**Kick-off: cordless robotic pool cleaner**

Owners of private pools want a clean floor, walls and waterline without a cable to untangle. We need a cordless robotic cleaner that they can lower in, lift out and empty alone.

**Use**
- Clean 100 m² of floor and wall on one charge, with at least 2 hours of running at an average 65 W.
- Climb walls and work along the waterline.
- Carry 30 N of wet sand and leaves, at least 3 litres in all, and hold back grains over 0.2 mm.
- Empty it from above, without turning it over.
- Change worn scrubbing parts without opening any electrics.

**Handling**
- At most 10 kg dry.
- The handle must carry 200 N when the cleaner is lifted out full of water. If the handle moves, it takes a 100 N push at the end of its travel. Whatever opens for emptying takes 50 N.
- It ships in our existing carton, 660 × 480 × 315 mm inside.

**Environment**
- IP68, to 3 m depth.
- Chlorinated or lightly salted water up to 35 °C, and summer sun on the poolside.

**Power**
- Our 21.6 V battery platform and its charger: 25.2 V, 2 A, with a 5.5 × 2.1 mm plug.

**Business**
- 20,000 a year.
- Factory cost of €320 or less, for a shop price under €900.

Processes and suppliers are open. Please bring a layout that shows how the cleaner stays on a wall, because that will decide most of the rest.

---

**What the brief asks in numbers**

- At 3 m the water presses with 0.3 bar.
- Two hours at 65 W take 130 Wh.
- 30 N of wet sand, at about 2 kg per litre, fills 1.5 litres and still weighs 15 N under water.
- On a wall the whole weight under water hangs on friction, so weight and the force that presses the cleaner to the wall must be settled together.

**1. Holding on to a wall: a central jet and almost no weight**

One pump draws water in at the floor and blows it out at the top. I expect about 200 l/min, still to be tested. Through the 66 mm duct, less its hub (3,235 mm²), the thrust is 1,000 × 0.00333² / 0.003235 = 3.4 N.

The flooded cleaner should weigh about 2.5 N under water, also an estimate. Four foam blocks, 42 × 65 × 30 mm on average, displace 3.2 N of water. Without them it would weigh over 5 N and need a friction coefficient of about 1.5. With them it needs 0.74 to stay put, and about 1.0 to climb against 1 N of drag.

**2. Dirt: two baskets, fore and aft of the pump**

The pump takes the middle. One basket in front would put 15 N of sand about 90 mm off centre, a nose-down moment of 1.4 N m. Two baskets balance it as long as they fill alike, and both lift out from above under hinged lids.

- Each basket holds about 2.1 litres. Its inlet rises 100 mm inside, with a silicone flap on top, so dirt settles round it and stays when the pump stops.
- The riser narrows to 12.5 × 213 mm. Two of them at 200 l/min give 0.6 m/s, enough to carry sand up.
- The mesh has 0.18 mm openings. Eyes right through the wall would leave 1.2 mm of play round the handle's 4 mm wire, and catches through it would leave more. So the eyes are blind, with 1.1 mm of wall behind them, and the closure's barbs grip ledges on the outside. The slides that form the end windows form both.

**3. Driving and scrubbing with the same rollers**

Wheels with separate brushes would need a second drive. Instead, four Ø100 brush halves carry, drive and scrub. The left and right pairs have a motor each, and the cleaner steers by their difference.

A motor for each half would add two gearmotors (0.84 kg of the 1.2 kg in reserve) and two more sealed shafts. One toothed belt a side costs less.

- **Speed:** 45 rpm × 20/28 teeth = 32 rpm, or 10 m/min. Over a 300 mm path that is 3 m² a minute.
- **Force:** climbing needs 2.5 N of weight and about 1 N of drag, 0.18 N m at the rollers. Each 100:1 gearmotor gives 2 N m, 3 at peak. The reserve is for brush friction and jammed leaves.
- **Belt:** its lower run would only graze the drive pulley, so two idlers lift it and give 137° of wrap, 7 to 8 teeth. Eccentrics inside the idlers set the tension.
- **Shaft:** I allow 250 N of belt pull, 24.5 mm outside the outer bearing. In the 12 mm shaft that is 250 × 24.5 / 170 = 36 MPa. The outer of two 6901 bearings, 26.7 mm apart, carries 480 N, against a static rating of about 1.4 kN.

**4. One dry box for everything electrical**

Three separately sealed motors would mean three housings and leads through water between them. One PC-ABS box holds motors, battery and board, with one cord seal round its cover, an O-ring under the pump plate, and three shaft openings, each with two lip seals. The pump motor's screws and the lead sockets have seals of their own.

The long walls are 3.5 mm thick and 97 mm high: 0.5 × 0.03 × (97/3.5)² = 12 MPa at 3 m, against about 50 for the material.

The pump motor delivers 0.16 N m × 283 rad/s = 45 W. It hangs on a stainless plate in the box cover, which the passing water cools.

**5. A handle that folds, floats and steers**

A fixed handle 426 mm high doesn't fit a 315 mm carton. This one swings down until its crossbar lies on the shell. Foam in the crossbar keeps it upright in water.

Its left pivot slides 31 mm either way into three detents. Set askew by 5°, the floating handle tilts the cleaner, so that it works along the waterline.

Lifted in the middle, the crossbar bends with 200 × 358 / 4 = 17,900 N mm. Taken as a 40 × 31 mm ellipse with 2.5 mm walls, it sees about 10 MPa, and about 30 at the vent hole in the middle of its top, against about 45 for ASA. Before release that hole must move toward an end.

**6. Materials and processes**

At 20,000 a year, moulds pay for themselves and keep the cost down.

- **Outside:** ASA, for the sun.
- **Chassis and inner frames:** ABS, which is cheaper.
- **Side plates and impeller:** glass-filled PP. **Hubs, stubs and eccentrics:** glass-filled PBT.
- **Wet bushes and pulleys:** acetal, which runs in water without grease.
- **Baskets:** PP moulded over polyester mesh.
- **Brushes:** 15 TPE rings on each tube. Studs in a mould's parting need no slides, so simple two-plate moulds do.
- **Wet metal:** 316 stainless. Output shafts are turned, milled and ground; the pump plate is investment cast, then turned.
- **Dry motor mounts:** stamped galvanised steel.

**7. Bought parts and leads**

Bought: gearmotors, pump motor, a 6S3P pack (21.6 V, 7.5 Ah, 162 Wh), bearings, seals, belts, connectors, power button, charging socket and water sensor.

Motor and battery leads stay in the dry box. Three M8 sockets in its cover serve the button, the charging socket and the sensor. Each outer lead stays on one side of the pump, clear of the impeller. No lead crosses a moving joint, and there are no hoses.

**Making: what needs care**

- Bore the bearing seats in the box after moulding; draft would spoil them.
- Ream the pivot pin's seat in each handle arm.
- Grind the output shafts where bearings and seals run.
- Lay the mesh into the basket moulds before each shot.

**Assembly**

1. Fit motors, shafts, bearings and seals to the box; add cradle, pack, deck and board.
2. Build the cover with pump plate, motor and sockets. Close the box and leak-test it.
3. Add impeller and duct.
4. Fit the drain flaps and the sealed unit to the chassis, then the side plates.
5. Lift in the rollers; slide in stubs and axles. Fit pulleys, idlers and belts, set the tension, and close the side covers.
6. Add foam blocks, shell, handle arms, outer leads and bridge.
7. Drop in the baskets, snap in the lids and close the crossbar round its floats.

**Service:** for new brushes, take off the side covers, clips and belt parts, then draw out axle and stubs. The rollers drop out and the dry box stays shut.

**Check against the brief**

| Target | Verdict |
|---|---|
| 100 m² a charge | One pass takes 33 minutes; real coverage to be tested |
| 2 hours at 65 W | Met: 162 / 65 = 2.5 h. At full rated drive torque (88 W) it is only 1.8 h; the average is to be tested |
| Walls and waterline | To be tested with light dirt, as climbing needs a friction coefficient of about 1.0. Missed with 30 N of sand, whose 15 N under water beats the jet: even at 1.0 it would take 2.5 + 15 + 1 = 18.5 N of thrust, over five times what we have. Question to the buyer, to be settled before release, as a no means a new pump and layout: may it clean the walls first, and carry the full load on the floor only? |
| 30 N, 3 litres | Volume met: 4.2 litres, of which 1.8 lie below the inlets' mouths. The load is to be tested |
| 0.2 mm grains | Missed in places: the mesh has 0.18 mm openings, and the wall is closed behind the handles' eyes and the closures' catches, but the lid's ribs leave each basket and its closure 0.5 mm to rise. Grains can then pass at the inlet's seat and along the rim. Before release a springy hold-down, which also takes up the mouldings' tolerances, must be worked out and tried with fine sand. The model doesn't have it yet |
| Emptying from above | Met: the baskets lift out under the lids |
| Brush change | Met: the dry box stays shut |
| 10 kg dry | Met by estimate: 8.8 kg |
| 200 N lift | About 10 MPa in the crossbar, 30 at its vent; whole load path to be tested |
| 100 N and 50 N at the stops | To be tested. But 50 N on an open lid's edge levers on the other lid and pulls the hinge pins toward their knuckles' mouths with about 50 × 112 / 36 = 156 N: the snap's hold must be worked out first, or the knuckles closed |
| Carton | Met: about 450 × 446 × 225 mm, folded, in 660 × 480 × 315 |
| IP68, 3 m | Box wall at 12 MPa; seals to be tested |
| Hot, treated water and sun | ASA chosen for the sun; to be tested. Chlorine attacks acetal and NBR: bushes, pulleys and shaft seals need proof of their life, or another material. The pack's heat in the closed box is still to be worked out |
| Battery platform and charger | Voltage and plug met: six cells in series, 21.6 V, 25.2 V when full, and a 5.5 × 2.1 mm socket for 5 A. Whether the pack is the platform's own must be settled with the buyer |
| €320 | Not costed, so the shop price under €900 isn't shown either; both need suppliers' prices before release. Two drive motors, belts, simple brush moulds and one dry box serve it |

Still open: the grip on a wall has no margin to spare at the expected flow. Pump and duct must be laid out for more thrust, as trapped air leaves little weight to trim off.

Trade-offs that I accept:
- About 0.15 litre of air may stay trapped at first and take 1.5 N off the sinking weight.
- The roller bushes run unsealed and will wear.
- At full trim the handle folds less far to one side.

design.py (build123d, millimetres) builds the pieces and their assembly, and ends with product, the parts list, where each made piece names the folder of its shop programs. Its other words: bodies: what moves as one, the first standing still; joins: how the copies of a body hold; joints: a tree, each at 0 in the pose drawn; after: joints that move first; holds_by: the pair that keeps a setting, or hand, or load; flexible: thin and springy; stops: copies that meet at the end of a range; couples: gears, screws, belts and cables; rolls: how it runs on the floor; springs: their two ends; cables: drawn only; order: each copy with the way it comes from, and how far; show: about six seconds of the product at work; comes_out: pulls right out; slack: loose by nature, but captive; along: threaded on before the wire is fixed; bends: pressed aside as the other moves; carries: the load of its use; yearly: how many are made in a year; spec: the ratings, loads, sizes and flows of such a product; drives: what moves each axis. Part 1 of 3:

FILE: design.py
"""Cordless robotic pool cleaner: two split brush rollers, two filter baskets, a sealed three-motor unit and a floating handle."""
import functools
import math

from build123d import *


BOTH = (1, -1)

# Mouldings in general
WALL = 2.5
DRAFT = 1.0
FINE = 0.6  # draft of ribs and deep boxes
LEAST = 0.5  # draft of bores and journals
BOSS_D, PILOT_D, CLEAR_D, HEAD_D = 7.5, 2.7, 3.9, 7.6  # for ST3.5 tapping screws
SMALL_BOSS_D, SMALL_PILOT_D, SMALL_CLEAR_D = 6.2, 2.2, 3.2  # for ST2.9 tapping screws
M4_CLEAR_D = 4.3

# Shell
SHELL_WALL = 2.8
SHELL_Z = 84  # lower edge
SHELL_ROWS = [  # height, half length, half width, bow of the ends, bow of the sides, corner radius
    (80, 176, 197.5, 4.5, 6, 42),
    (152, 171.5, 189.5, 6, 5, 36),
    (224, 162, 174.5, 7.5, 2, 28)]
CROWN_Z = 225  # top of the lids
CROWN_X, CROWN_DROP = 165, 22  # fall of the crown toward the ends
CROWN_Y, CROWN_CORNER_DROP = 170, 28  # and toward the corners
DECK_DROP = 6.5  # the shell's deck lies this far under the lids' top
ARCH_Y, ARCH_Z, ARCH_R = 151, 132, 20  # opening over the rollers
CHANNEL_X, CHANNEL_Y = 26, 171  # gap in the deck for the hinges
AIR_HOLE_Z, AIR_HOLE_D = 208, 7.5  # lets the air out of the shell
SLOT_LENGTH, SLOT_HEIGHT = 80, 11  # trim slot on the left
PORT_X, PORT_Z, PORT_D = 21, 109, 19  # charging port on the left
OPENING_X, OPENING_Y = 140, 153.6  # over the baskets; its collar shuts against chassis and side plates
COLLAR_Z = 185  # foot of the collar round the opening
DECK_SCREW = (149.5, 100)
LID_PAD = (150, 50, 201.5)  # where a shut lid rests

# Lids and latches
LID_X0, LID_X1, LID_Y = 20, 162, 170
LID_BOW, LID_R = 7, 25  # front edge and its corners
LID_Z = 205.6  # foot of the hinge wall
WELL_R = 38  # round the outlet
NOTCH_Y, NICK_Y = 108, 18
HINGE_X, HINGE_Z, HINGE_R = 14, 211, 4
HINGE_PIN_D, KNUCKLE_MOUTH = 4, 3.4  # the lid's moulded pins snap into the knuckles
KNUCKLE_Y, KNUCKLE_L, LUG_W, HINGE_STUB_L = 135.5, 20, 4.5, 7
LID_OPEN = 141.5  # it then leans on the other lid
BUTTON_W, BUTTON_H = 40, 35
BUTTON_X, BUTTON_Z = 170, 172
BUTTON_TRAVEL = 3.5
BUTTON_SEAT_X = 164
TAB_X, TAB_Z, CATCH_Z = 155, 190.2, 193.2  # the lid's latch tab and its window
TAB_W, TOOTH_W, WINDOW_H = 26, 16, 4.1
SPRING_D, SPRING_WIRE, SPRING_FREE = 10, 0.8, 25
SPRING_SEAT_X, SPRING_SEAT_T, SPRING_SEAT_TOP = 147.8, 2.2, 183
SPRING_SEAT_SCREW = (149.5, 21)
SPRING_FITTED = BUTTON_X - WALL - SPRING_SEAT_X

# Bridge and outlet
BRIDGE_X, BRIDGE_Z = 52, 205
BRIDGE_SCREW = (42, 148.5)  # under the lids
BRIDGE_VENT_D, BRIDGE_VENT_X, BRIDGE_VENT_YS = 8, 40, (-84, 30, 84)  # let the air out from between the ribs, under the front lid
SWITCH_AT, SWITCH_Z = (10, 70), 202.8  # sunk between the lids
GRILLE_R, GRILLE_Z = 33.5, 191
GRILLE_VANES, GRILLE_RINGS = 18, (13, 21, 28)

# Handle
PIVOT_Z, PIVOT_D = 181, 22
HANDLE_LEAN = 1.5
HANDLE_SWING = 96.9  # to each side, until the crossbar lies on the shell
TRIM = 5  # the handle is set askew by this angle either way, about its right pivot
ARM_W, ARM_LOW, ARM_TOP = 49, 162, 401
ARM_IN, ARM_OUT, ARM_BOW = 199, 220, 4  # back and face, from the robot's middle
ARM_HOOKS, HOOK_X, HOOK_Y = (206, 281), 16.5, 208.5  # snap hooks of the arm's cover
VENT_Z = 391
SLEEVE_D, SLEEVE_WALL, SLEEVE_L, SLEEVE_Y = 25, 1.2, 12, 187  # spacer between the shell and the right arm
ARM_HUB_D, ARM_HUB_Y, NOSE_D, NOSE_Y = 13, 188.5, 10.5, 177.6  # the nose passes the shell
PIVOT_PIN_D, PIVOT_PIN_L, PIVOT_HEAD_Y, PIVOT_CLIP_Y = 8, 45, 206, 163.9
PIVOT_SEAT_D = PIVOT_PIN_D - 0.03
PIVOT_Y = 175.4  # where the right pin bears
TRACK_Y0, TRACK_Y1, TRACK_SIZE = 171.2, 175, (110, 29)  # the caps that carry the pins, bowed about the far pivot
TRACK_POST_X, TRACK_POST_D, TRACK_POST_Y = 47, 6.8, 168.9
TRACK_SLOT = 0.8  # a cap's second seat is longer by this, for the mouldings' shrinkage
SLIDER_SIZE, SLIDER_Y0, SLIDER_BACK, SLIDER_Y1 = (16, 11.4), 165.1, TRACK_Y0 - 1.9, NOSE_Y - 0.5
DETENT_D, DETENT_Y, DETENT_DROP = 2, 166.15, 5.2  # a wire under the slider, with a notch for each of its three places
DETENT_NOTCH, DETENT_FLANK, DETENT_R = 7.6, 35, 3
DETENT_HOOK_R = (TRACK_POST_D + DETENT_D) / 2 + 0.05
TRACK_POSTS = [(s * TRACK_POST_X, PIVOT_Z - DETENT_DROP - DETENT_HOOK_R) for s in BOTH]
SPIGOT_W, SPIGOT_H, SPIGOT_Z, SPIGOT_Y = 26, 28, 378, 167  # the arm's hold in the crossbar
PEG_Y, PEG_D = 179, 8
BULKHEAD_T = 2.1  # beside the float, it holds the spigot's tip
BULKHEAD_Y = SPIGOT_Y + BULKHEAD_T / 2
MOUTH_R = 3.5  # the corners of the openings for the spigot
BAR_END, BAR_CHAMFER = 192, 5
BAR_ROWS = [  # from the middle, underside, top, half width
    (0, 395, 426, 20), (16, 395, 426, 20), (32, 394.5, 425.5, 20), (48, 393, 425, 20.5),
    (64, 388, 424, 22.5), (80, 376, 423, 26), (96, 362, 422, 28.5), (112, 354, 420, 29),
    (128, 352, 418, 29), (144, 351, 416, 29), (160, 350, 414, 29), (176, 349, 412, 29), (192, 348, 409, 29)]
BAR_SCREWS = [(0, 412)] + [(s * 179, z) for z in (400, 357.5) for s in BOTH]
FLOAT_Y, FLOAT_Z, FLOAT_SIZE = 138, 383, (44, 58, 48)

# Rollers
AXLE_X, AXLE_Z = 151, 50
BRUSH_R, BRUSH_Y0, BRUSH_Y1 = 50, 17, 150
FINS, STUDS, FIN_SPAN = 18, 15, 3  # the fins are slit after every third stud
STUD_PITCH = (BRUSH_Y1 - BRUSH_Y0) / STUDS
STUD_D, FIN_ROOT, FIN_TIP, FIN_SLIT = 2.5, 2, 1.4, 1
BRUSH_ROOT, BRUSH_BORE = 27.1, 47.5  # stretched over the tube
RING_D, RING_W, WIDE_RING_W = 99, 13.5, 16.5  # climbing rings, front and rear
HUB_D, HUB_Y = 60, 154.7
RING_BORE = 46  # stretched over the tube
AXLE_D, AXLE_END = 8, 195
CLIP_Y, CLIP_GROOVE = 189.8, (7, 0.95)  # for DIN 6799 size 7
TUBE_D, TUBE_Y0, TUBE_Y1 = 50, 2, 151.5
TUBE_WALL, TUBE_KEYS = 2.3, 6
STUB_D, STUB_HEX, HUB_HEX, STUB_Y = 20, 16, 17, 140.5  # journal, hexagons for pulley and hub, inner end
BUSH_D, INNER_BUSH_D, INNER_BUSH_L = 25, 12, 12

# Side plates and covers
PLATE_Y, PLATE_RIM = 156, 7.5
PLATE_RIB_XS, PLATE_RIB_Z, PLATE_RIB_T = (62, 105), 148, 1.8  # upright ribs, and the level one that crosses them
TRIM_FLOAT_W, TRIM_FLOAT_H = 42, 65  # squeezed between the upright ribs, under the level one
TRIM_FLOAT_FOOT, TRIM_FLOAT_TOP = 33, 27.5  # its thickness: the shell presses on its upper edge
DRUM_R, DRUM_RIBS, SEAM = 31, 36, 1.2  # the seam is a groove between drum and cover
COVER_R, COVER_EDGE = 32, 14
COVER_Y0, COVER_Y1 = 169, 201
GROOVE_L, GROOVE_W, GROOVE_DEPTH = 324, 22, 3
COVER_SCREW = (92, 59)
COVER_POST_Y = 184
DRUM_VENT_XS, DRUM_VENT_W = (-125, -40, 40, 125), 14  # let the air out of the belt's housing, under the shell
PORT_Y = 177  # top of the tower for socket or sensor
PORT_CAP_D, PORT_CAP_Y, PORT_TAB_Y = 16, 195, 205  # the cap ends flush with the shell, and its tab stands out
TETHER_D, TETHER_Y, TETHER_R = 1.2, 189, 12  # the cap's cord, and its holes in cap and tower

# Belt drive
BELT_PITCH, BELT_BACK, PITCH_LINE = 5, 1.74, 0.57  # HTD 5M
BELT_TEETH, BELT_W = 158, 12
ROLLER_TEETH, DRIVE_TEETH = 28, 20
DRIVE_Z = 44
PULLEY_Y, BELT_Y0, BELT_Y1 = 171, 172.5, 185.8  # the pulleys' back, and the belt's lane
ROLLER_POCKET, DRIVE_POCKET = (17.4, 11.2), (11, 7.6)  # outer and inner radius
FLANGE_RISE, PULLEY_FLANGE_T, RETAINER_T = 2.1, 2, 2.4
IDLER_D, IDLER_POST, IDLER_POST_D, IDLER_POST_Y = 36, (39.5, 44), 10, 188.5
ECCENTRIC_D, THROW, ECCENTRIC_Y = 21, 2, 187.2  # turning both gives the belt 5 mm of slack or of take-up
ECCENTRIC_SET, ECCENTRIC_HEX, ECCENTRIC_TOP = 195, 12, 191.5  # its angle on a new belt, and its head for a spanner
SERRATIONS = 24  # under the eccentric, which its screw draws into them
SHAFT_D, SHAFT_Y0, SHAFT_Y1, SHAFT_COLLAR_D = 12, 112, BELT_Y1, 15
SHAFT_HEX, SHAFT_HEX_Y, SHAFT_TAP = 9, 170.8, 9  # for the pulley
SHAFT_CONE_D, SHAFT_CONE_Y = 10.4, 168.6  # leads the seals' lips on
MOTOR_SHAFT_D, MOTOR_SHAFT_Y, SHAFT_SOCKET = 8, 122, 11  # the gearmotor's shaft, and the depth of the socket that centres it
DRIVE_PIN_D, DRIVE_PIN_Y, FORK_W, FORK_Y = 3, 114.5, 3.1, 117.5  # its cross pin, and the fork that this drives

# Chassis
FLOOR_Z = 14
CHASSIS_TOP = 188
CHASSIS_LINE = [(97.5, FLOOR_Z), (98.8, 75), (122, 101), (143.4, 108.5), (144.8, CHASSIS_TOP)]  # outside, round the roller
CHASSIS_SCREWS = [(62, 20.5), (127, 109.5)]
INLET_X, INLET_W, INLET_L = 84, 19, 220
DRAIN_X, DRAIN_Y, DRAIN_SCREW = 66, 130, (14, 150)  # four drains, clear of the motor box
FLAP_T, INLET_FLAP_T = 1.5, 1
FLAP_COLLAR, FLAP_GRIP, INLET_GRIP = 4.6, 1.2, 0.8  # the screws tighten on collars, which leaves the flaps squeezed by a fifth
DRAIN_FLAP = (44, 43, DRAIN_Y + 3.5)  # width, length, middle

# Baskets
BASKET_WALL = 2
BASKET_Z, BASKET_TOP = 30, 186
BASKET_X0, BASKET_Y = 58, 143.5
BASKET_LINE = [(93.5, BASKET_Z), (94.3, 77), (118.5, 106.5), (137.5, 114.5), (138.8, BASKET_TOP)]
RISER_TOP = 130  # the inlet rises this high in the basket, and the dirt settles round it
CLOSURE_T, CLOSURE_TOP = 2.2, 194
CLASP_X, CLASP_W, CLASP_Z, CLASP_LEDGE = 120, 10, BASKET_TOP - 7.5, 1.3  # where the closure's barbs catch, under ledges outside the wall
BAIL_D, BAIL_EYE, BAIL_X, BAIL_Z, BAIL_Y = 4, 5.2, 97, 179.5, 150.5  # the basket's wire handle, loose in its blind eyes
BAIL_LEG, BAIL_END, BAIL_R, BAIL_LEAN = 40, 7.6, 4, 27  # it lies folded at this angle
PANES, PANE_PITCH, MESH_T = 6, 44, 0.3
SIDE_MESH, SIDE_MESH_Z = (PANES * PANE_PITCH + 4, 140), 108
END_MESH, END_MESH_AT = (70, 52), (97, 145)
TOP_MESH, TOP_MESH_X = (70, PANES * PANE_PITCH + 4), 97
INLET_FLAP = (19.6, INLET_L, INLET_X - 0.6)  # width, length, middle
FLAP_SCREW_X, FLAP_SCREW_YS = 79, (-90, 0, 90)

# Sealed unit
BOX_WALL = 3.5
BOX_X, BOX_Y, BOX_R = 38, 141, 9  # inside, at the rim
BOX_Z, BOX_RIM, ROOF_Z = 19, 120, 145
CORD_D, GROOVE_OUT, CORD_GROOVE = 3, 4.4, (3.9, 2.3)  # O-ring, and its groove's place, width and depth
FLANGE_OUT, FLANGE_T = 9, 4
SIDE_SCREWS = [(s * 49.6, 52 * (k - 2.5)) for s in BOTH for k in range(6)]
END_SCREW, END_TAB = (30, 151.2), (14, 9)
BOX_SCREWS = SIDE_SCREWS + [(i * END_SCREW[0], j * END_SCREW[1]) for i in BOTH for j in BOTH]
BOX_FOOT = (28, 127)
POST, POST_Z = (29, 98), 63.5  # under the battery cradle
SEAL_BOSS_D, SEAL_BOSS_Y0, SEAL_BOSS_Y1 = 31, 122.6, 170.5
BEARING_D, BEARING_W, BEARING_YS = 24, 6, (125, 151.7)  # two 6901
SEAT_D = BEARING_D - 0.02
CIRCLIP_Y, CIRCLIP_GROOVE = BEARING_YS[1] + BEARING_W, (25.2, 1.3)  # for DIN 472 size 24
SEAL_W, SEAL_YS = 5, (159, 164)  # two 12 x 24 x 5
MOUNT_Y, MOUNT_T, MOUNT_W, MOUNT_PLAY = 107, 2, 73.2, 0.5  # the mount floats in its grooves and takes only the torque
GEAR_D, GEAR_L, MOTOR_L = 36, 42, 51
GEAR_PILOT, GEAR_PCD = 16, 28
PACK_SIZE, PAD_SIZE = (68, 170, 37.5), (40, 150, 3)
CRADLE_L, CRADLE_T, DECK_T, DECK_Z = 236, 2, 2, 105
BOARD_Y, BOARD_Z = -80, 113
BOARD_SIZE, BOARD_HOLE = (68, 88, 1.6), (29.5, 39.5)
PUMP_D, PUMP_L, PUMP_Z = 57, 45, 153
PUMP_PCD, PUMP_PILOT, PUMP_SHAFT_Z = 39, 25, 183
PUMP_SHAFT_D, PUMP_FLAT = 8, 3
PUMP_PLATE_D, PUMP_PLATE_T, PUMP_EAR = 73, 3, 28.5  # the pump motor's steel plate, which the water cools
PUMP_BOSS_D, PUMP_BOSS_Z, PUMP_BORE = 22, 166.5, 13
PUMP_SEAL_D, PUMP_SEAL_Z = 16, PUMP_Z + 1.6  # two 8 x 16 x 5
PLATE_RING, PLATE_GROOVE = (64, 2.5), (3.2, 1.9)  # O-ring under the plate, and its groove's width and depth
IMPELLER_D, IMPELLER_Z = 64, 168
BLADES, BLADE_LEAD, BLADE_SWEEP = 3, 45, 96
DUCT_POST = (14, 44)
SOCKETS = {"J6": (0, 122), "J7": (21, 100), "J8": (-21, -100)}  # in the box cover, for power button, charging and water sensor
SOCKET_IN, SOCKET_OUT, LEAD_PLUG_L = 9, 7, 26  # M8 connectors
PLUGS = {  # piece, place from the board's middle, turn
    "J1": ("Power plug", (0, -37), 0), "J4": ("Power plug", (-12, 36), 0),
    "J2": ("Five-way plug", (-16.5, -38), 0), "J3": ("Five-way plug", (16.5, -38), 0), "J5": ("Five-way plug", (10, 38), 0),
    "J6": ("Four-way plug", (25, -18), 90), "J8": ("Two-way plug", (-25, -18), 90), "J7": ("Two-way plug", (29, 22), 90)}
PLUG_SIZES = {  # JST VH and XH, mated
    "Power plug": (11.8, 8.5, 16.5), "Five-way plug": (14.9, 5.8, 9.8), "Four-way plug": (12.4, 5.8, 9.8), "Two-way plug": (7.4, 5.8, 9.8)}

X, Y, Z = Vector(1, 0, 0), Vector(0, 1, 0), Vector(0, 0, 1)
CUT, KEEP = Mode.SUBTRACT, Mode.INTERSECT


def tan(degrees):
    return math.tan(math.radians(degrees))


def polar(r, degrees, about=(0, 0)):
    return (about[0] + r * math.cos(math.radians(degrees)), about[1] + r * math.sin(math.radians(degrees)))


def four(x, y):
    return [(i * x, j * y) for i in BOTH for j in BOTH]


def level(z):
    """A sketch plane at height z that looks up."""
    return Plane.XY.offset(z)


def ceiling(z):
    """A sketch plane at height z that looks down."""
    return Plane((0, 0, z), x_dir=X, z_dir=-Z)


def box(x0, x1, y0, y1, z0, z1):
    return Solid.make_box(abs(x1 - x0), abs(y1 - y0), abs(z1 - z0), Plane((min(x0, x1), min(y0, y1), min(z0, z1))))


def pin(at, d, length, draft=0.0, way=Z):
    """A boss or hole of diameter d at its foot, which narrows by the draft."""
    plane = Plane(at, z_dir=way)
    return Solid.make_cone(d / 2, d / 2 - length * tan(draft), length, plane) if draft else Solid.make_cylinder(d / 2, length, plane)


def pad(at, width, depth, length, draft=0.0, r=0.0, way=Z, across=X):
    """A rib, block or pocket, width along 'across', which narrows from its foot by the draft."""
    face = Face.make_rect(width, depth)
    face = Plane(at, x_dir=across, z_dir=way) * (face.fillet_2d(r, face.vertices()) if r else face)
    return Solid.extrude_taper(face, way * length, draft) if draft else Solid.extrude(face, way * length)


def prism(points, y0, y1):
    """An outline in x and z, drawn out from y0 to y1."""
    return Solid.extrude(Face(Wire.make_polygon([(x, y0, z) for x, z in points])), Y * (y1 - y0))


def turned(points):
    """A section of radii and heights, revolved about z."""
    return Solid.revolve(Face(Wire.make_polygon([(r, 0, z) for r, z in points])), 360, Axis.Z)


def bent_wire(d, start, heading, steps):
    """A wire that is bent in one plane. A step is a straight length, then an angle (to the left) and its radius."""
    at, way = Vector(start), Vector(heading)
    with BuildPart() as wire:
        with BuildLine() as path:
            for length, angle, r in steps:
                at = Line(at, at + way * length) @ 1
                if angle:
                    arc = JernArc(at, way, r, angle)
                    at, way = arc @ 1, arc % 1
        with BuildSketch(Plane(Vector(start), z_dir=Vector(heading))):
            Circle(d / 2)
        sweep(path=path.wire())
    return wire.part


def around(shape, count, start=0.0):
    return [shape.rotate(Axis.Z, start + 360 * k / count) for k in range(count)]


def under(height, xs, ys, depth=200):
    """All that lies under the crowned face z = height(x, y)."""
    poles = lambda a, m, b: [a, 2 * m - (a + b) / 2, b]
    rows = [poles(*(Vector(x, y, height(x, y)) for y in (ys[0], sum(ys) / 2, ys[1]))) for x in (xs[0], sum(xs) / 2, xs[1])]
    return Solid.extrude(Face.make_bezier_surface([poles(*column) for column in zip(*rows)]), -Z * depth)


def crown_height(x, y):
    return CROWN_Z - (CROWN_DROP + (CROWN_CORNER_DROP - CROWN_DROP) * (y / CROWN_Y) ** 2) * (x / CROWN_X) ** 2


def crown(drop):
    return under(lambda x, y: crown_height(x, y) - drop, (-205, 205), (-215, 215))


def plan(z, length, width, end_bow, side_bow, r):
    """A plan of four bowed sides and four round corners."""
    x, y = length - end_bow, width - side_bow
    ring = [(x, -y), (length, 0), (x, y), (0, width), (-x, y), (-length, 0), (-x, -y), (0, -width), (x, -y)]
    face = Face(Wire([Edge.make_three_point_arc(*((*p, z) for p in ring[k:k + 3])) for k in (0, 2, 4, 6)]))
    return face.fillet_2d(r, face.vertices())


# ---------------------------------------------------------------- shell, lids and latches

def shell_body(inset):
    return Solid.make_loft([plan(z, a - inset, b - inset, i, j, r - inset).outer_wire() for z, a, b, i, j, r in SHELL_ROWS])


def arch(grow=0.0):
    """The opening over both rollers."""
    y, z = ARCH_Y + grow, ARCH_Z + grow
    with BuildSketch() as outline:
        half = [(y + 14, SHELL_Z - 10), (y + 14, SHELL_Z - 0.4 + 2 * grow), (y + 2, SHELL_Z + 0.3 + 2 * grow), (y, z)]
        Polygon(*half, *[(-u, v) for u, v in half[::-1]], align=None)
        fillet(outline.vertices().group_by(Axis.Y)[2], 7)
        fillet(outline.vertices().group_by(Axis.Y)[-1], ARCH_R)
    return Solid.extrude(Plane.YZ.offset(-230) * outline.face(), X * 460)


def button_outline(x, grow=0.0):
    return Plane.YZ.offset(x) * Pos(0, BUTTON_Z) * plan(0, BUTTON_W / 2 + grow, BUTTON_H / 2 + grow, 2.2, 2.2, 9 + grow)


def button_hole():
    return Solid.extrude(button_outline(BUTTON_SEAT_X - 3, 0.3), X * 50)


def button_guide():
    """A collar behind the button's hole, which runs up into the deck."""
    top = BUTTON_Z + BUTTON_H / 2 + 10
    collar = pad((BUTTON_SEAT_X + 3.8, 0, top), 8, BUTTON_W + 6.6, BUTTON_H + 12.6, LEAST, way=-Z)
    return collar.fillet(12, collar.edges().group_by(Axis.Z)[0].filter_by(Axis.X))


def shell_side_holes(s):
    """Air hole; on the right the pivot's hole, on the left the trim slot and the charging port."""
    holes = [pin((0, s * CHANNEL_Y, AIR_HOLE_Z), AIR_HOLE_D, 60, -FINE, s * Y)]
    if s < 0:
        return holes + [pin((0, -174, PIVOT_Z), NOSE_D + 2.5, 60, way=-Y)]
    return holes + [pad((0, 174, PIVOT_Z), SLOT_LENGTH, SLOT_HEIGHT, 60, r=SLOT_HEIGHT / 2 - 0.5, way=Y), pin((PORT_X, 184, PORT_Z), PORT_D, 50, way=Y)]


def basket_opening(depth):
    return pad((0, 0, CROWN_Z), 2 * OPENING_X + 0.8, 2 * OPENING_Y + 0.8, depth, FINE, 4, -Z)


def make_shell():
    x, y = DECK_SCREW
    with BuildPart() as shell:
        add(shell_body(0) & crown(DECK_DROP))
        fillet([e for e in shell.edges() if e.bounding_box().min.Z > ARCH_Z], 2.5)
        add(shell_body(SHELL_WALL) & crown(DECK_DROP + WALL), mode=CUT)
        split(bisect_by=Plane.XY.offset(SHELL_Z))
        add(arch(), mode=CUT)
        # collar round the basket wells, screw bosses, button seats and ribs that hold the side plates against the collar
        inside = [pad((0, 0, CROWN_Z), 2 * OPENING_X + 4.4, 2 * OPENING_Y + 4.4, CROWN_Z - COLLAR_Z, FINE, 6, -Z) - pad((0, 0, COLLAR_Z), 2 * CHANNEL_X + 0.8,
            400, 45, LEAST)]
        inside += [pin((*p, CHASSIS_TOP), 10.5, 14, -DRAFT) for p in four(x, y)]
        inside += [pin((*p, SPRING_SEAT_TOP), SMALL_BOSS_D - 0.3, 20, -FINE) for p in four(*SPRING_SEAT_SCREW)]
        inside += around(button_guide(), 2)
        inside += [pad((*p, CROWN_Z), 24, 2.2, CROWN_Z - BRIDGE_Z + 6, LEAST, way=-Z) for p in four(BRIDGE_SCREW[0], PLATE_Y + PLATE_RIM + 1.4)]
        within = shell_body(1.4) & crown(DECK_DROP + 1.2)
        add([solid & within for part in inside for solid in part.solids()])
        add([pin((*p, LID_PAD[2]), 7, 4, -3, -Z) & box(-200, 200, -99, 99, crown_height(*p) - DECK_DROP - 1.5, 300) for p in four(*LID_PAD[:2])])
        add(basket_opening(44), mode=CUT)
        add(box(-CHANNEL_X, CHANNEL_X, -CHANNEL_Y, CHANNEL_Y, COLLAR_Z, 230), mode=CUT)
        add([box(s * (OPENING_X + 4), s * (TAB_X + 4.2), -TAB_W / 2 - 2, TAB_W / 2 + 2, COLLAR_Z - 1, 230) for s in BOTH], mode=CUT)
        for u, v in four(*BRIDGE_SCREW):  # bosses for the bridge
            height = BRIDGE_Z - WALL - COLLAR_Z
            add([pin((u, v, COLLAR_Z), BOSS_D + 0.3, height, FINE), pad((u, v + math.copysign(3, v), COLLAR_Z), 3.4, 6.4, height, FINE)])
            add(pin((u, v, BRIDGE_Z - WALL), PILOT_D + 0.1, height, LEAST, -Z), mode=CUT)
        add([pin((*p, CHASSIS_TOP - 1), CLEAR_D, 9) for p in four(x, y)] + [pin((*p, CHASSIS_TOP + WALL), HEAD_D - 0.4, 12, -DRAFT) for p in four(x, y)],
            mode=CUT)
        add([pin((*p, SPRING_SEAT_TOP), SMALL_PILOT_D + 0.1, 13, LEAST) for p in four(*SPRING_SEAT_SCREW)], mode=CUT)
        add(around(button_hole(), 2), mode=CUT)
        add(shell_side_holes(1) + shell_side_holes(-1), mode=CUT)
    return shell.part


def lid_body(inset, foot):
    """The lid's plan, drawn up from the height 'foot' with draft."""
    x0, x1, y = LID_X0 + inset, LID_X1 - inset, LID_Y - inset
    with BuildSketch() as outline:
        with BuildLine():
            ThreePointArc((x1 - LID_BOW, -y), (x1, 0), (x1 - LID_BOW, y))
            Polyline((x1 - LID_BOW, y), (x0, y), (x0, -y), (x1 - LID_BOW, -y))
        make_face()
        fillet(outline.vertices().group_by(Axis.X)[-1], LID_R - inset)
        fillet(outline.vertices().group_by(Axis.X)[0], 4 - inset)
        Circle(WELL_R + inset, mode=CUT)
        fillet([v for v in outline.vertices() if abs(v.Y) < 2 * WELL_R and v.X < x0 + 1], 6 - inset)
    return Solid.extrude_taper(outline.face().translate(Z * foot), Z * (CROWN_Z + 3 - foot), DRAFT)


LUG_YS = (KNUCKLE_Y - 0.5 - LUG_W, KNUCKLE_Y + KNUCKLE_L + 0.5)


def latch_window(end):
    return box(TAB_X - 1, end, -TOOTH_W / 2 - 0.8, TOOTH_W / 2 + 0.8, CATCH_Z, CATCH_Z + WINDOW_H)


def make_lid():
    with BuildPart() as lid:
        add(lid_body(0, TAB_Z) & crown(0))
        chamfer([e for e in lid.edges() if e.bounding_box().min.Z > TAB_Z + 1], 1.6)
        add(lid_body(WALL, TAB_Z - 1) & crown(WALL), mode=CUT)
        hinge_wall = box(0, CHANNEL_X - 1, -200, 200, LID_Z, 240) + pin((0, 0, LID_Z), 2 * WELL_R + 9, 40)
        add(crown(DECK_DROP - 0.3) - hinge_wall, mode=CUT)
        # ribs that keep the basket down, closing posts, latch tab and pads behind the notches
        inside = [pad((100, s * 70, CROWN_Z), 60, 2.1, CROWN_Z - CLOSURE_TOP - 0.5, FINE, way=-Z) for s in BOTH]
        inside += [pin((LID_PAD[0], s * LID_PAD[1], LID_PAD[2]), 4, 8, -DRAFT) for s in BOTH]
        inside += [pad((TAB_X + WALL / 2, 0, TAB_Z + 18), WALL + 0.3, TAB_W, 18, LEAST, way=-Z)]
        inside += [pad((LID_X0 + 4, s * NOTCH_Y, CROWN_Z), 5, 14, 8, DRAFT, way=-Z) for s in BOTH]
        inside += [pin((LID_X0 + 3.2, s * (LID_Y - 3.2), CROWN_Z), 4, 5, DRAFT, -Z) for s in BOTH]
        # cross walls that keep the pump from drawing water past the basket
        walls = [pad((x, 0, CROWN_Z), 1.9, 2 * LID_Y, 30, LEAST, way=-Z) for x in (BRIDGE_X - 1.5, OPENING_X + 2)]
        inside += [(wall & lid_body(WALL / 2, TAB_Z)) - crown(DECK_DROP - 0.3) for wall in walls]
        inside += [walls[0] & pad((BRIDGE_X, 0, CROWN_Z), 10, 2 * OPENING_Y - 0.4, CROWN_Z - BRIDGE_Z - 0.4, FINE, way=-Z)]
        add([solid & crown(1.2) for solid in inside])
        add([pad((LID_X0, s * NOTCH_Y, CROWN_Z + 1), 8, 10, 6, 3, way=-Z) for s in BOTH], mode=CUT)
        add([pad((LID_X0 + 0.6, s * (LID_Y - 0.6), CROWN_Z + 1), 6, 6, 4, 3, way=-Z) for s in BOTH], mode=CUT)  # nicks at the corners
        add([pad((LID_X0, s * (KNUCKLE_Y + KNUCKLE_L / 2), LID_Z - 1), 8, KNUCKLE_L + 1, HINGE_Z + HINGE_R + 1 - LID_Z, DRAFT) for s in BOTH], mode=CUT)
        for y in [s * (y + LUG_W / 2) for y in LUG_YS for s in BOTH]:  # hinge lugs, each with a gusset
            with BuildSketch(Plane.XZ.offset(-y)):
                with Locations((HINGE_X, HINGE_Z)):
                    Circle(HINGE_R)
                    Rectangle(LID_X0 + 1.5 - HINGE_X, 2 * HINGE_R, align=(Align.MIN, Align.CENTER))
            extrude(amount=LUG_W / 2, both=True)
            gusset = [(LID_X0 - 3, HINGE_Z), (LID_X0 + 1.5, HINGE_Z), (LID_X0 + 1.5, CROWN_Z - 1.2), (LID_X0 + 0.1, CROWN_Z - 1.9)]
            add(prism(gusset, y - 2, y + 2) & pad((LID_X0, y, HINGE_Z), 12, 2.4, CROWN_Z - HINGE_Z, DRAFT))
        for s in BOTH:  # hinge pins, and a stub at the inner end of each
            add([pin((HINGE_X, s * (LUG_YS[0] + 1), HINGE_Z), HINGE_PIN_D, LUG_YS[1] - LUG_YS[0], way=s * Y),
                 pin((HINGE_X, s * (LUG_YS[0] + 1), HINGE_Z), HINGE_PIN_D + 0.5, HINGE_STUB_L + 1, way=-s * Y)])
        add([pad((LID_X1, s * NICK_Y, CROWN_Z), 2.4, 2.4, CROWN_Z - TAB_Z, FINE, way=-Z) for s in BOTH], mode=CUT)  # nicks beside the latch
        add(latch_window(TAB_X + 4), mode=CUT)
    return lid.part


def latch_wedge():
    """The draft on the sides of the button's arm."""
    return pad((BUTTON_X - 1, 0, CATCH_Z), TOOTH_W + 0.4, 22, 22, DRAFT, way=-X, across=Y)


def make_button():
    back, top = BUTTON_SEAT_X - 2, BUTTON_Z + BUTTON_H / 2
    stem, neck = TAB_X - 4.9, TAB_X - 1.7
    with BuildPart() as button:
        loft([button_outline(back), button_outline(BUTTON_X, -(BUTTON_X - back) * tan(DRAFT))])
        fillet(button.edges().group_by(Axis.X)[-1], 0.8)
        add([box(back, BUTTON_SEAT_X, s * (BUTTON_W / 2 - 1.5), s * (BUTTON_W / 2 + 4.5), BUTTON_Z - 5, BUTTON_Z + 5) for s in BOTH])  # ears behind the shell
        loft([button_outline(back, -2.2), button_outline(BUTTON_X - WALL, -2.2 - (BUTTON_X - back) * tan(DRAFT))], mode=CUT)
        add([pad((BUTTON_X - 0.2, 0, BUTTON_Z + k), 13, 1.4, 0.7, 10, way=X, across=Y) for k in (0, 5, 10)])  # grip ribs
        # spring guide, and the arm with the latch tooth
        guide = BUTTON_X - WALL - SPRING_SEAT_X - BUTTON_TRAVEL
        add(pin((BUTTON_X - WALL, 0, BUTTON_Z), SPRING_D - 2.2, guide, FINE, -X))
        add(pin((BUTTON_X - WALL - guide, 0, BUTTON_Z), 4.4, guide, FINE, X), mode=CUT)
        arm = [(stem, top - 2.9), (BUTTON_X - 2, top - 3.2), (BUTTON_X - 2, top - 1.5), (back + 0.5, top - 1.5), (back + 0.5, top + 0.05), (neck, top + 0.2)]
        tooth = [(neck, CATCH_Z + 0.5), (TAB_X + 2, CATCH_Z + 0.6), (TAB_X + 2, CATCH_Z + 1.3), (neck, CATCH_Z + 4.9), (stem, CATCH_Z + 5)]
        add(prism(arm + tooth, -TOOTH_W, TOOTH_W) & latch_wedge())
    return button.part


def make_latch_spring():
    with BuildPart() as spring:
        with BuildSketch():
            Circle(SPRING_D / 2)
            Circle(SPRING_D / 2 - SPRING_WIRE, mode=CUT)
        extrude(amount=SPRING_FITTED)
    return spring.part


def make_spring_seat():  # screwed into the shell, it keeps button and spring there
    back, (x, y), foot = SPRING_SEAT_X - SPRING_SEAT_T, SPRING_SEAT_SCREW, SPRING_SEAT_TOP - SPRING_SEAT_T
    height = SPRING_SEAT_TOP - BUTTON_Z + SPRING_D / 2 + 3
    with BuildPart() as seat:
        with BuildSketch(level(foot)):  # flange
            with Locations((x, 0)):
                RectangleRounded(2 * (x - back) + 0.6, 2 * y + 8, 2)
            with Locations((x, y), (x, -y)):
                Circle(SMALL_CLEAR_D / 2, mode=CUT)
        extrude(amount=SPRING_SEAT_T)
        add(pad((back + SPRING_SEAT_T / 2, 0, SPRING_SEAT_TOP), SPRING_SEAT_T + 2 * (SPRING_SEAT_TOP - BUTTON_Z) * tan(LEAST), 24, height, LEAST, way=-Z))
        add([pad((x, s * (SPRING_D / 2 + 1.3), SPRING_SEAT_TOP), 6, 1.9, height - 2, LEAST, way=-Z) for s in BOTH])  # guides
    return seat.part


def knuckle_bore(i, j, length=KNUCKLE_L + 0.5):
    """The bore of a knuckle, with the slits that make its two jaws springy."""
    at = Vector(i * HINGE_X, j * (KNUCKLE_Y - 0.3), HINGE_Z)
    slits = [pad(at + (s * 1.5, 0, -2.7), 1, 5.4, length, -LEAST, way=j * Y) for s in BOTH]
    return pin(at, HINGE_PIN_D + 0.25, length, way=j * Y).fuse(*slits)


def make_bridge():
    with BuildPart() as bridge:
        with BuildSketch(Plane.XZ):
            half = [(BRIDGE_X - 0.2, BRIDGE_Z), (BRIDGE_X, BRIDGE_Z - 13), (BRIDGE_X - 2.1, BRIDGE_Z - 13), (BRIDGE_X - WALL, BRIDGE_Z - WALL)]
            Polygon(*half, *[(-u, v) for u, v in half[::-1]], align=None)
        extrude(amount=OPENING_Y - 0.3, both=True)
        add(box(0.5 - CHANNEL_X, CHANNEL_X - 0.5, 0.4 - PLATE_Y, PLATE_Y - 0.4, BRIDGE_Z - WALL, BRIDGE_Z))  # tongues in the channel
        add([pad((0, y, BRIDGE_Z - 1), 2 * BRIDGE_X - 2, 1.6, 9, FINE, way=-Z) for y in (-122, -46, 46, 122)])
        add(turned([(0, BRIDGE_Z - 1), (GRILLE_R + 6.4, BRIDGE_Z - 1), (GRILLE_R + 6.2, BRIDGE_Z - 3.6), (GRILLE_R + 4.8, BRIDGE_Z - 4.6),
                    (GRILLE_R + 4.7, BRIDGE_Z - 8), (0, BRIDGE_Z - 8)]))
        add([pin((0, 0, BRIDGE_Z - 9), 2 * GRILLE_R + 4.5, 10, -FINE), pin((0, 0, BRIDGE_Z - 1.4), 2 * GRILLE_R + 8.4, 2)], mode=CUT)
        for i, j in four(1, 1):
            # hinge knuckle
            y = j * (KNUCKLE_Y + KNUCKLE_L / 2)
            add([pad((i * HINGE_X, y, BRIDGE_Z), 2 * HINGE_R + 0.3, KNUCKLE_L, HINGE_Z - BRIDGE_Z, DRAFT),
                 pin((i * HINGE_X, y - KNUCKLE_L / 2 + 0.2, HINGE_Z), 2 * HINGE_R, KNUCKLE_L - 0.4, way=Y)])
            add([knuckle_bore(i, j), pad((i * HINGE_X, y, HINGE_Z), KNUCKLE_MOUTH, 24, 6),
                 pad((i * HINGE_X, y, HINGE_Z + 1.8), KNUCKLE_MOUTH, 24, 3, -20)], mode=CUT)
        # screw holes, and the well for a 16 mm panel switch
        add(pin((*SWITCH_AT, BRIDGE_Z - 1), 25, BRIDGE_Z - 1 - SWITCH_Z + WALL, DRAFT, -Z))
        add([pin((*SWITCH_AT, BRIDGE_Z), 20, BRIDGE_Z - SWITCH_Z, DRAFT, -Z), pin((*SWITCH_AT, SWITCH_Z), 16.3, WALL, way=-Z)], mode=CUT)
        add([pin((*p, BRIDGE_Z), CLEAR_D, WALL, way=-Z) for p in four(*BRIDGE_SCREW)], mode=CUT)
        add([pin((BRIDGE_VENT_X, y, BRIDGE_Z), BRIDGE_VENT_D, WALL, way=-Z) for y in BRIDGE_VENT_YS], mode=CUT)  # air vents
    return bridge.part


def grille_dish(low, high):
    """A dished layer between two heights over the grille's foot."""
    return turned([(0, GRILLE_Z + low), (12, GRILLE_Z + low), (GRILLE_R + 1, GRILLE_Z + low + 4), (GRILLE_R + 1, GRILLE_Z + high + 4), (12, GRILLE_Z + high),
                   (0, GRILLE_Z + high)])


def make_outlet_grille():
    r, seat, catch = GRILLE_R, BRIDGE_Z - 1.4, BRIDGE_Z - 8.1
    with BuildPart() as grille:
        with BuildSketch(Plane.XY.offset(GRILLE_Z)):
            for ring in GRILLE_RINGS:
                add(Face(Wire.make_circle(ring + 0.65), [Wire.make_circle(ring - 0.65)]))
            Circle(7)
            vane = Face(Wire([Edge.make_three_point_arc(polar(6, 0), polar(20, 10), polar(r + 0.9, 32)),
                              Edge.make_line(polar(r + 0.9, 32), polar(r + 0.9, 34.6)),
                              Edge.make_three_point_arc(polar(r + 0.9, 34.6), polar(20, 14), polar(6, 11)), Edge.make_line(polar(6, 11), polar(6, 0))]))
            add(around(vane, GRILLE_VANES // 2))
            add(around(vane - Face(Wire.make_circle(GRILLE_RINGS[0])), GRILLE_VANES // 2, 360 / GRILLE_VANES))
        extrude(amount=10)
        add(grille_dish(1.5, 4.3), mode=KEEP)
        add(turned([(r - 0.1, GRILLE_Z), (r + 1.95, GRILLE_Z), (r + 2.1, seat), (r + 4, seat), (r + 4, seat + 1.6), (r + 1.2, seat + 1.6), (r + 0.1, seat),
                    (r - 0.2, GRILLE_Z + 6.8)]))
        # two barbs under the bridge's collar
        add(turned([(r + 1.5, catch - 4), (r + 1.95, catch - 4), (r + 2.75, catch - 0.6), (r + 2.75, catch), (r + 1.5, catch)]) & box(-50, 50, -4, 4, 0, 300))
        add((pin((0, 0, seat - 0.1), 2 * r + 12, 3) - pin((0, 0, seat - 0.1), 2 * r + 3.9, 3)) & box(-50, 50, -4.5, 4.5, 0, 300), mode=CUT)
    return grille.part


# ---------------------------------------------------------------- handle
# Pieces of the sides lie with x forward, y up and z outward from the middle of the robot.

def arm_bow(height):
    return ARM_BOW * (1 - ((2 * height - ARM_LOW - ARM_TOP) / (ARM_TOP - ARM_LOW)) ** 2)


def arm_back(lift=0.0):
    return under(lambda x, h: ARM_IN + arm_bow(h) + lift, (-40, 40), (ARM_LOW - 15, ARM_TOP + 15), 90)


def arm_height(x, height):
    return ARM_OUT + 0.75 * arm_bow(height) - (height - (ARM_LOW + ARM_TOP) / 2) / 100 - 4 * (2 * x / ARM_W) ** 2


def arm_face(drop=0.0):
    return under(lambda x, h: arm_height(x, h) - drop, (-39, 39), (ARM_LOW - 14, ARM_TOP + 14), 90)


def arm_body(inset, draft=1.5):
    with BuildSketch(Plane.XY.offset(ARM_OUT + 6)) as outline:
        with Locations((0, (ARM_LOW + ARM_TOP) / 2)):
            SlotOverall(ARM_TOP - ARM_LOW - 2 * inset, ARM_W - 2 * inset, rotation=90)
    return extrude(outline.sketch, -36, taper=draft, mode=Mode.PRIVATE).solid()


def hexagon(at, across_flats, length, draft=0.0, way=Z, turn=0.0):
    face = Plane(at, x_dir=X, z_dir=way) * Face(Wire.make_polygon([polar(across_flats / math.sqrt(3), turn + 60 * k) for k in range(6)]))
    return Solid.extrude_taper(face, way * length, draft) if draft else Solid.extrude(face, way * length)


def arm_windows(top):
    return [pad((s * (HOOK_X - 0.2), h, ARM_IN - 5), 5.6, 8, top - ARM_IN + 5, DRAFT) for s in BOTH for h in ARM_HOOKS]


def make_handle_arm(reamed=True):
    with BuildPart() as arm:
        add((arm_body(0) & arm_face()) - arm_back())
        fillet([e for e in arm.edges() if e.bounding_box().max.Z < ARM_IN + ARM_BOW + 1], 2.4)
        chamfer([e for e in arm.edges() if e.bounding_box().min.Z > HOOK_Y], 0.9)
        add(arm_body(WALL) - arm_back(WALL), mode=CUT)
        # ribs, pivot boss and hook ledges
        ribs = [pad((0, h, ARM_IN), ARM_W - 3.4, 1.7, 25, LEAST) for h in (228, 258, 305, 335, 356)] + [pin((0, PIVOT_Z, ARM_IN), PIVOT_D - 1, 25, FINE)]
        ribs += [pad((s * (HOOK_X + 3.3), h, ARM_IN), 6.7, 7, HOOK_Y + 2 - ARM_IN, FINE) for s in BOTH for h in ARM_HOOKS]
        add([(rib & arm_face(2.3)) - arm_back(1.2) for rib in ribs])
        add(arm_windows(HOOK_Y), mode=CUT)
        # pivot boss, cored between its skirt and its hub, and the nose
        shoulder, depth = (0, PIVOT_Z, ARM_HUB_Y), PIVOT_HEAD_Y - 3 - ARM_HUB_Y
        add([pin(shoulder, PIVOT_D - 0.3, ARM_IN + 2.5 - ARM_HUB_Y, -FINE), pin(shoulder, NOSE_D, ARM_HUB_Y - NOSE_Y, FINE, -Z)])
        spokes = [pad(shoulder, PIVOT_D, 1.4, depth, -FINE, across=way) for way in (X, Y)]
        add(pin(shoulder, PIVOT_D - 4.3, depth, FINE) - pin(shoulder, ARM_HUB_D, depth, -FINE) - spokes, mode=CUT)
        # seat for the pivot pin, and the well for its head
        d, draft = (PIVOT_SEAT_D, 0) if reamed else (PIVOT_SEAT_D - 1, -FINE)
        add([pin((0, PIVOT_Z, PIVOT_HEAD_Y), PIVOT_D - 6.6, 20, -FINE), pin((0, PIVOT_Z, NOSE_Y), d, PIVOT_HEAD_Y - NOSE_Y, draft)], mode=CUT)
        # spigot for the crossbar
        add(pad((0, SPIGOT_Z, ARM_IN + 3), SPIGOT_W + 1, SPIGOT_H + 1, ARM_IN + 3 - SPIGOT_Y, DRAFT, 4, -Z))
        add(pad((0, SPIGOT_Z, ARM_IN + 8), SPIGOT_W - 4, SPIGOT_H - 4, ARM_IN + 8 - SPIGOT_Y - WALL, DRAFT, 2, -Z), mode=CUT)
        add(pin((-20, SPIGOT_Z, PEG_Y), PEG_D + 0.2, 40, way=X), mode=CUT)
    return arm.part


def make_pivot_sleeve():
    with BuildPart() as sleeve:
        with BuildSketch():
            Circle(SLEEVE_D / 2)
            Circle(SLEEVE_D / 2 - SLEEVE_WALL, mode=CUT)
        extrude(amount=SLEEVE_L)
    return sleeve.part


def reach(y):
    """All that lies nearer to the far pivot than the place y on the handle's axis."""
    return Solid.make_cylinder(PIVOT_Y + y, 120, Plane((0, PIVOT_Z - 60, -PIVOT_Y), x_dir=X, z_dir=Y))


def track():
    """The bowed strap that both caps start from, with its screw holes."""
    with BuildPart() as strap:
        with BuildSketch(level(TRACK_Y0 - 5)):
            with Locations((0, PIVOT_Z - 1.5)):
                RectangleRounded(*TRACK_SIZE, 6)
        extrude(amount=10, taper=DRAFT)
        add(reach(TRACK_Y1) - reach(TRACK_Y0), mode=KEEP)
        for d, depth in ((TRACK_POST_D + 0.1, -3), (CLEAR_D, 5)):  # seats for the posts, then the screw holes
            with BuildSketch(level(TRACK_POST_Y)):
                with Locations(TRACK_POSTS[0]):
                    Circle(d / 2)
                with Locations(TRACK_POSTS[1]):
                    SlotCenterToCenter(TRACK_SLOT, d)
            extrude(amount=depth, mode=CUT)
        add([pin((*post, TRACK_Y0), HEAD_D - 0.2, 3) for post in TRACK_POSTS], mode=CUT)
    return strap.part


def make_pivot_cap():  # its bore is waisted, so that the pin can swivel in it
    r, land = PIVOT_PIN_D / 2 + 0.175, 0.8
    y0, y1 = SLIDER_Y0 + 0.45, SLIDER_Y1
    with BuildPart() as cap:
        add(track())
        add([pin((0, PIVOT_Z, TRACK_Y0 + 1), 14, TRACK_Y0 + 1 - y0, LEAST, -Z), pin((0, PIVOT_Z, TRACK_Y0 + 1), 14, y1 - TRACK_Y0 - 1, LEAST)])
        waist = [(r + (PIVOT_Y - land - y0) * tan(TRIM + 1), y0), (r, PIVOT_Y - land), (r, PIVOT_Y + land), (r + 0.4, y1)]
        add(Pos(0, PIVOT_Z) * turned([(0, y0), *waist, (0, y1)]), mode=CUT)
    return cap.part


def make_trim_cap():  # the slot's ends stop the slider
    length, width = SLIDER_SIZE
    travel = (PIVOT_Y + TRACK_Y1) * math.sin(math.radians(TRIM))
    with BuildPart() as cap:
        add(track())
        with BuildSketch(ceiling(TRACK_Y1)):
            with Locations((0, -PIVOT_Z)):
                SlotOverall(2 * travel + length, width + 0.3)
        extrude(amount=8, taper=-LEAST, mode=CUT)
    return cap.part


def make_trim_slider():
    (length, width), back = SLIDER_SIZE, SLIDER_BACK
    with BuildPart() as slider:
        with BuildSketch(level(back)):  # flange, bowed like the cap
            with Locations((0, PIVOT_Z)):
                RectangleRounded(length + 0.4, width + 6, 2)
        extrude(amount=3)
        add(reach(TRACK_Y0 - 0.2), mode=KEEP)
        with BuildSketch(level(back + 1)):  # shank
            with Locations((0, PIVOT_Z)):
                SlotOverall(length, width)
        extrude(amount=SLIDER_Y1 - back - 1, taper=LEAST)
        add(pin((0, PIVOT_Z, back), width, back - SLIDER_Y0, LEAST, -Z))  # it rides on the detent
        add(pin((0, PIVOT_Z, SLIDER_Y1), PIVOT_PIN_D + 0.25, SLIDER_Y1 - SLIDER_Y0, -LEAST, -Z), mode=CUT)
        chamfer(slider.edges().group_by(Axis.Z)[-1], 0.3)
    return slider.part


def detent_steps():
    """A hook, three notches and a hook."""
    pitch, shoulder, root = (PIVOT_Y + DETENT_Y) * math.sin(math.radians(TRIM)), DETENT_R * tan(DETENT_FLANK / 2), DETENT_R * tan(DETENT_FLANK)
    flank = DETENT_NOTCH / 2 / math.cos(math.radians(DETENT_FLANK)) - shoulder - root
    first, between = TRACK_POST_X - pitch - DETENT_NOTCH / 2 - shoulder, pitch - DETENT_NOTCH - 2 * shoulder
    notches = [step for lead_in in (first, between, between)
               for step in ((lead_in, -DETENT_FLANK, DETENT_R), (flank, 2 * DETENT_FLANK, DETENT_R), (flank, -DETENT_FLANK, DETENT_R))]
    return [(3, -180, DETENT_HOOK_R), *notches, (first, -180, DETENT_HOOK_R), (3, 0, 0)]


DETENT_START = (3 - TRACK_POST_X, TRACK_POSTS[0][1] - DETENT_HOOK_R, 0)


def make_detent_wire():
    return bent_wire(DETENT_D, DETENT_START, -X, detent_steps())

def make_arm_cover():
    with BuildPart() as cover:
        add((arm_body(WALL + 0.25) & arm_face()) - arm_face(2.2))
        for s in BOTH:  # snap hooks
            for h in ARM_HOOKS:
                x = HOOK_X - 0.25
                hook = [(x - 1.4, ARM_OUT + 5), (x + 1, ARM_OUT + 5), (x + 0.85, HOOK_Y + 2.1), (x, HOOK_Y + 2.1), (x, HOOK_Y - 0.1), (x + 0.8, HOOK_Y - 0.1),
                        (x + 0.8, HOOK_Y - 0.7),
                        (x - 0.3, HOOK_Y - 3.2), (x - 1.2, HOOK_Y - 3.2)]
                add(prism([(s * u, v) for u, v in hook], h - 3, h + 3) & arm_face(1))
        add([hexagon((0, PIVOT_Z, ARM_OUT - 6), 11, 12, turn=30), pin((0, VENT_Z, ARM_OUT - 6), 4.5, 12)], mode=CUT)
    return cover.part


def bar_section(y, low, top, width, inset):
    """Half of the crossbar's section: a round shoulder, a flat cheek and a tighter chin."""
    shoulder, chin = min(0.5 * (top - low), 19) - inset, min(0.42 * (top - low), 13) - inset
    low, top, width, back = low + inset, top - inset, width - inset, -2 - abs(inset) / 2
    p = lambda x, z: Vector(x, y, z)
    return Wire([Edge.make_bezier(p(back, top), p(0.65 * width, top - 1), p(width, top - 0.3 * shoulder), p(width, top - shoulder)),
                 Edge.make_line(p(width, top - shoulder), p(width, low + chin)),
                 Edge.make_bezier(p(width, low + chin), p(width, low + 0.4 * chin), p(0.65 * width, low + 0.6), p(back, low)),
                 Edge.make_line(p(back, low), p(back, top))])


@functools.cache
def bar_body(inset):
    rows = [(-y, *rest) for y, *rest in BAR_ROWS[:0:-1]] + BAR_ROWS
    steep = lambda k: (rows[min(k + 1, len(rows) - 1)][1] - rows[max(k - 1, 0)][1]) / (2 * BAR_ROWS[1][0])
    sections = [bar_section(y, low + inset * (math.hypot(1, steep(k)) - 1), top, width, inset) for k, (y, low, top, width) in enumerate(rows)]
    end = BAR_END - 0.5 - inset
    body = Solid.make_loft(sections) & Solid.extrude(Face(Wire.make_polygon([(x, s * y, 330) for s in BOTH
        for x, y in [(inset / 10 - 0.7, end + 0.3), (33, end - 0.6)][::s]])), Z * 110)
    for s in BOTH:  # chamfered ends
        bevel = [bar_section(s * (BAR_END + k), *BAR_ROWS[-1][1:], BAR_CHAMFER + k + 1.4 * inset) for k in (-BAR_CHAMFER - 7, 0.5)]
        body -= box(-0.8, 45, s * (BAR_END - BAR_CHAMFER - 6), s * (BAR_END + 0.2), 330, 440) - Solid.make_loft(bevel, ruled=True)
    return body


def bar_mouths():
    """Where the arms' spigots pass the crossbar's ends and its bulkheads."""
    mouths = [pad((-1, s * BAR_END, SPIGOT_Z), 12, SPIGOT_H + 1.2, SPIGOT_W / 2 + 1.5, FINE, way=X, across=Y) for s in BOTH]
    mouths += [pad((-1, s * BULKHEAD_Y, SPIGOT_Z), 6, SPIGOT_H + 0.4, SPIGOT_W / 2 + 1.2, FINE, way=X, across=Y) for s in BOTH]
    return [mouth.fillet(MOUTH_R, mouth.edges().group_by(Axis.X)[-1].filter_by(Axis.Y)) for mouth in mouths]


def bar_vents():
    top = {row[0]: row[2] for row in BAR_ROWS}
    return [pin((0, y, top[abs(y)] - 4.5), 2.6, 8) for y in (-176, 0, 176)]


def crossbar_half(screw_side):
    with BuildPart() as bar:
        add(bar_body(0) - bar_body(WALL))
        # screw bosses, pegs and bulkheads for the arms, and ribs round the floats
        inside = [pin((-0.5, y, z), HEAD_D + 3.4 if screw_side else BOSS_D - 0.4, 32, -FINE, X) for y, z in BAR_SCREWS]
        inside += [pin((SPIGOT_W / 2 - 4, s * PEG_Y, SPIGOT_Z), PEG_D - 0.1, 22, -LEAST, X) for s in BOTH]
        inside += [pad((32, s * BULKHEAD_Y, FLOAT_Z), BULKHEAD_T, 100, 33, LEAST, way=-X, across=Y) for s in BOTH]
        inside += [pad((32, s * (FLOAT_Y - FLOAT_SIZE[1] / 2 - 0.9), FLOAT_Z), 1.8, 100, 20, FINE, way=-X, across=Y) for s in BOTH]
        inside += [pad((32, s * FLOAT_Y, FLOAT_Z + k * (FLOAT_SIZE[2] / 2 + 0.9)), 30, 1.8, 22, FINE, way=-X, across=Y) for s, k in four(1, 1)]
        inside += [pad((32, s * FLOAT_Y, FLOAT_Z), 1.8, 30, 32 - FLOAT_SIZE[0] / 2, FINE, way=-X, across=Y) for s in BOTH]
        add([solid & bar_body(WALL / 2) for solid in inside])
        split(bisect_by=Plane.YZ)
        add(bar_mouths() + [pin((0, s * PEG_Y, SPIGOT_Z), 4.6, 32, FINE, X) & bar_body(WALL - 0.3) for s in BOTH], mode=CUT)
        if screw_side:
            add([pin((-1, y, z), CLEAR_D, 5, way=X) for y, z in BAR_SCREWS] + [pin((3, y, z), HEAD_D - 0.4, 30, -FINE, X) for y, z in BAR_SCREWS], mode=CUT)
        else:
            add([pin((0, y, z), PILOT_D + 0.1, 32, LEAST, X) & bar_body(WALL - 0.3) for y, z in BAR_SCREWS], mode=CUT)
        add(bar_vents(), mode=CUT)
    return bar.part


def make_crossbar_front():
    return crossbar_half(False)


def make_crossbar_rear():
    return crossbar_half(True)


def make_handle_float():
    with BuildPart() as block:
        with BuildSketch(Plane.XZ):
            RectangleRounded(FLOAT_SIZE[0], FLOAT_SIZE[2], 8)
        extrude(amount=FLOAT_SIZE[1] / 2, both=True)
    return block.part


# ---------------------------------------------------------------- sides and rollers

def stadium(z, r, length, draft=0.0, span=2 * AXLE_X):
    """A round-ended body over both axles, from z outward (or inward, if length is negative)."""
    with BuildSketch(Plane.XY.offset(z)) as outline:
        with Locations((0, AXLE_Z)):
            SlotCenterToCenter(span, 2 * r)
    return extrude(outline.sketch, length, taper=draft, mode=Mode.PRIVATE).solid()


def cover_body(inset):
    with BuildPart() as body:
        add(stadium(COVER_Y0, COVER_R - inset, COVER_Y1 - COVER_Y0 - inset, DRAFT))
        fillet(body.edges().group_by(Axis.Z)[-1], COVER_EDGE - inset)
        add(stadium(COVER_Y1, GROOVE_W / 2 + 1.5 * inset, -GROOVE_DEPTH - inset, 50, GROOVE_L - GROOVE_W), mode=CUT)
    return body.part


def make_side_cover():
    x, h = COVER_SCREW
    floor = COVER_Y1 - GROOVE_DEPTH - WALL
    with BuildPart() as cover:
        add(cover_body(0) - cover_body(WALL))
        # screw wells, and sockets for the axles
        for s in BOTH:
            inside = [pin((s * x, h, COVER_POST_Y), HEAD_D + 3.6, 18, -DRAFT), pin((s * AXLE_X, AXLE_Z, CLIP_Y + 1.7), AXLE_D + 4, 10, -DRAFT)]
            add([boss & cover_body(WALL / 2) for boss in inside])
            add(pin((s * AXLE_X, AXLE_Z, floor), AXLE_D + 0.2, 6, -DRAFT, -Z), mode=CUT)
            add([pin((s * x, h, COVER_POST_Y), CLEAR_D, 3), pin((s * x, h, COVER_POST_Y + WALL), HEAD_D - 0.2, 16, -DRAFT)], mode=CUT)
    return cover.part


def tube_r(y):
    return TUBE_D / 2 - (TUBE_Y1 - y) * tan(LEAST)


def tube_keys(tip, y0, y1, draft):
    """V-ribs on the roller tube, or the grooves in the brush that they key."""
    section = Face(Wire.make_polygon([(tip, 0, y0), (tip - 2.2, 2.2, y0), (tip - 2.2, -2.2, y0)]))
    return around(Solid.extrude(section, Vector(tan(draft), 0, 1) * (y1 - y0)), TUBE_KEYS)


def make_stud_ring(bore=BRUSH_BORE):
    with BuildPart() as ring:
        with BuildSketch():
            Circle(BRUSH_ROOT)
        extrude(amount=STUD_PITCH / 2, both=True, taper=LEAST)
        with BuildSketch():
            Circle(bore / 2)
        extrude(amount=STUD_PITCH / 2, both=True, taper=-LEAST, mode=CUT)
        add(tube_keys(bore / 2 + 1.4, -STUD_PITCH, STUD_PITCH, 0), mode=CUT)
        add(around(pin((BRUSH_ROOT - 0.5, 0, 0), STUD_D, BRUSH_R - BRUSH_ROOT, 0.8, X), FINS, 180 / FINS))
    return ring.part


def make_brush():  # every third ring has the fins, which reach over its two neighbours
    tip = math.sqrt(BRUSH_R ** 2 - (FIN_TIP / 2) ** 2)
    with BuildPart() as fin:
        with BuildSketch():
            Polygon((BRUSH_ROOT - 1, -FIN_ROOT / 2), (tip, -FIN_TIP / 2), (tip, FIN_TIP / 2), (BRUSH_ROOT - 1, FIN_ROOT / 2), align=None)
        extrude(amount=(FIN_SPAN * STUD_PITCH - FIN_SLIT) / 2, both=True, taper=LEAST)
        add([pin(way * STUD_PITCH / 2, 2 * BRUSH_ROOT + 0.1, STUD_PITCH, -LEAST, way) for way in (Z, -Z)], mode=CUT)
    with BuildPart() as brush:
        add(make_stud_ring(BRUSH_BORE + 0.25))  # the fins stiffen it, so it is stretched less
        add(around(fin.part.solid(), FINS))
    return brush.part


def foam_ring(width):
    with BuildPart() as ring:
        with BuildSketch():
            Circle(RING_D / 2)
            Circle(RING_BORE / 2, mode=CUT)
        extrude(amount=width)
    return ring.part


def make_front_ring():
    return foam_ring(RING_W)


def make_rear_ring():
    return foam_ring(WIDE_RING_W)


def plate_outline(inset):
    x = CHASSIS_LINE[-1][0] - inset
    half = [(x, AXLE_Z), (x, CHASSIS_TOP - 4 - inset), (x - 8, CHASSIS_TOP + 4 - inset), (BRIDGE_X + 6, BRIDGE_Z - inset)]
    return Face(Wire.make_polygon([(u, v, PLATE_Y) for u, v in half + [(-u, v) for u, v in half[::-1]]]))


def plate_screws():
    return [(s * x, h) for x, h in CHASSIS_SCREWS for s in BOTH]


def bush_key(at, grow=0.0):
    return pad((at[0], at[1] + BUSH_D / 2, PLATE_Y), 3 + grow, 2.6 + grow, 10 + grow, LEAST)
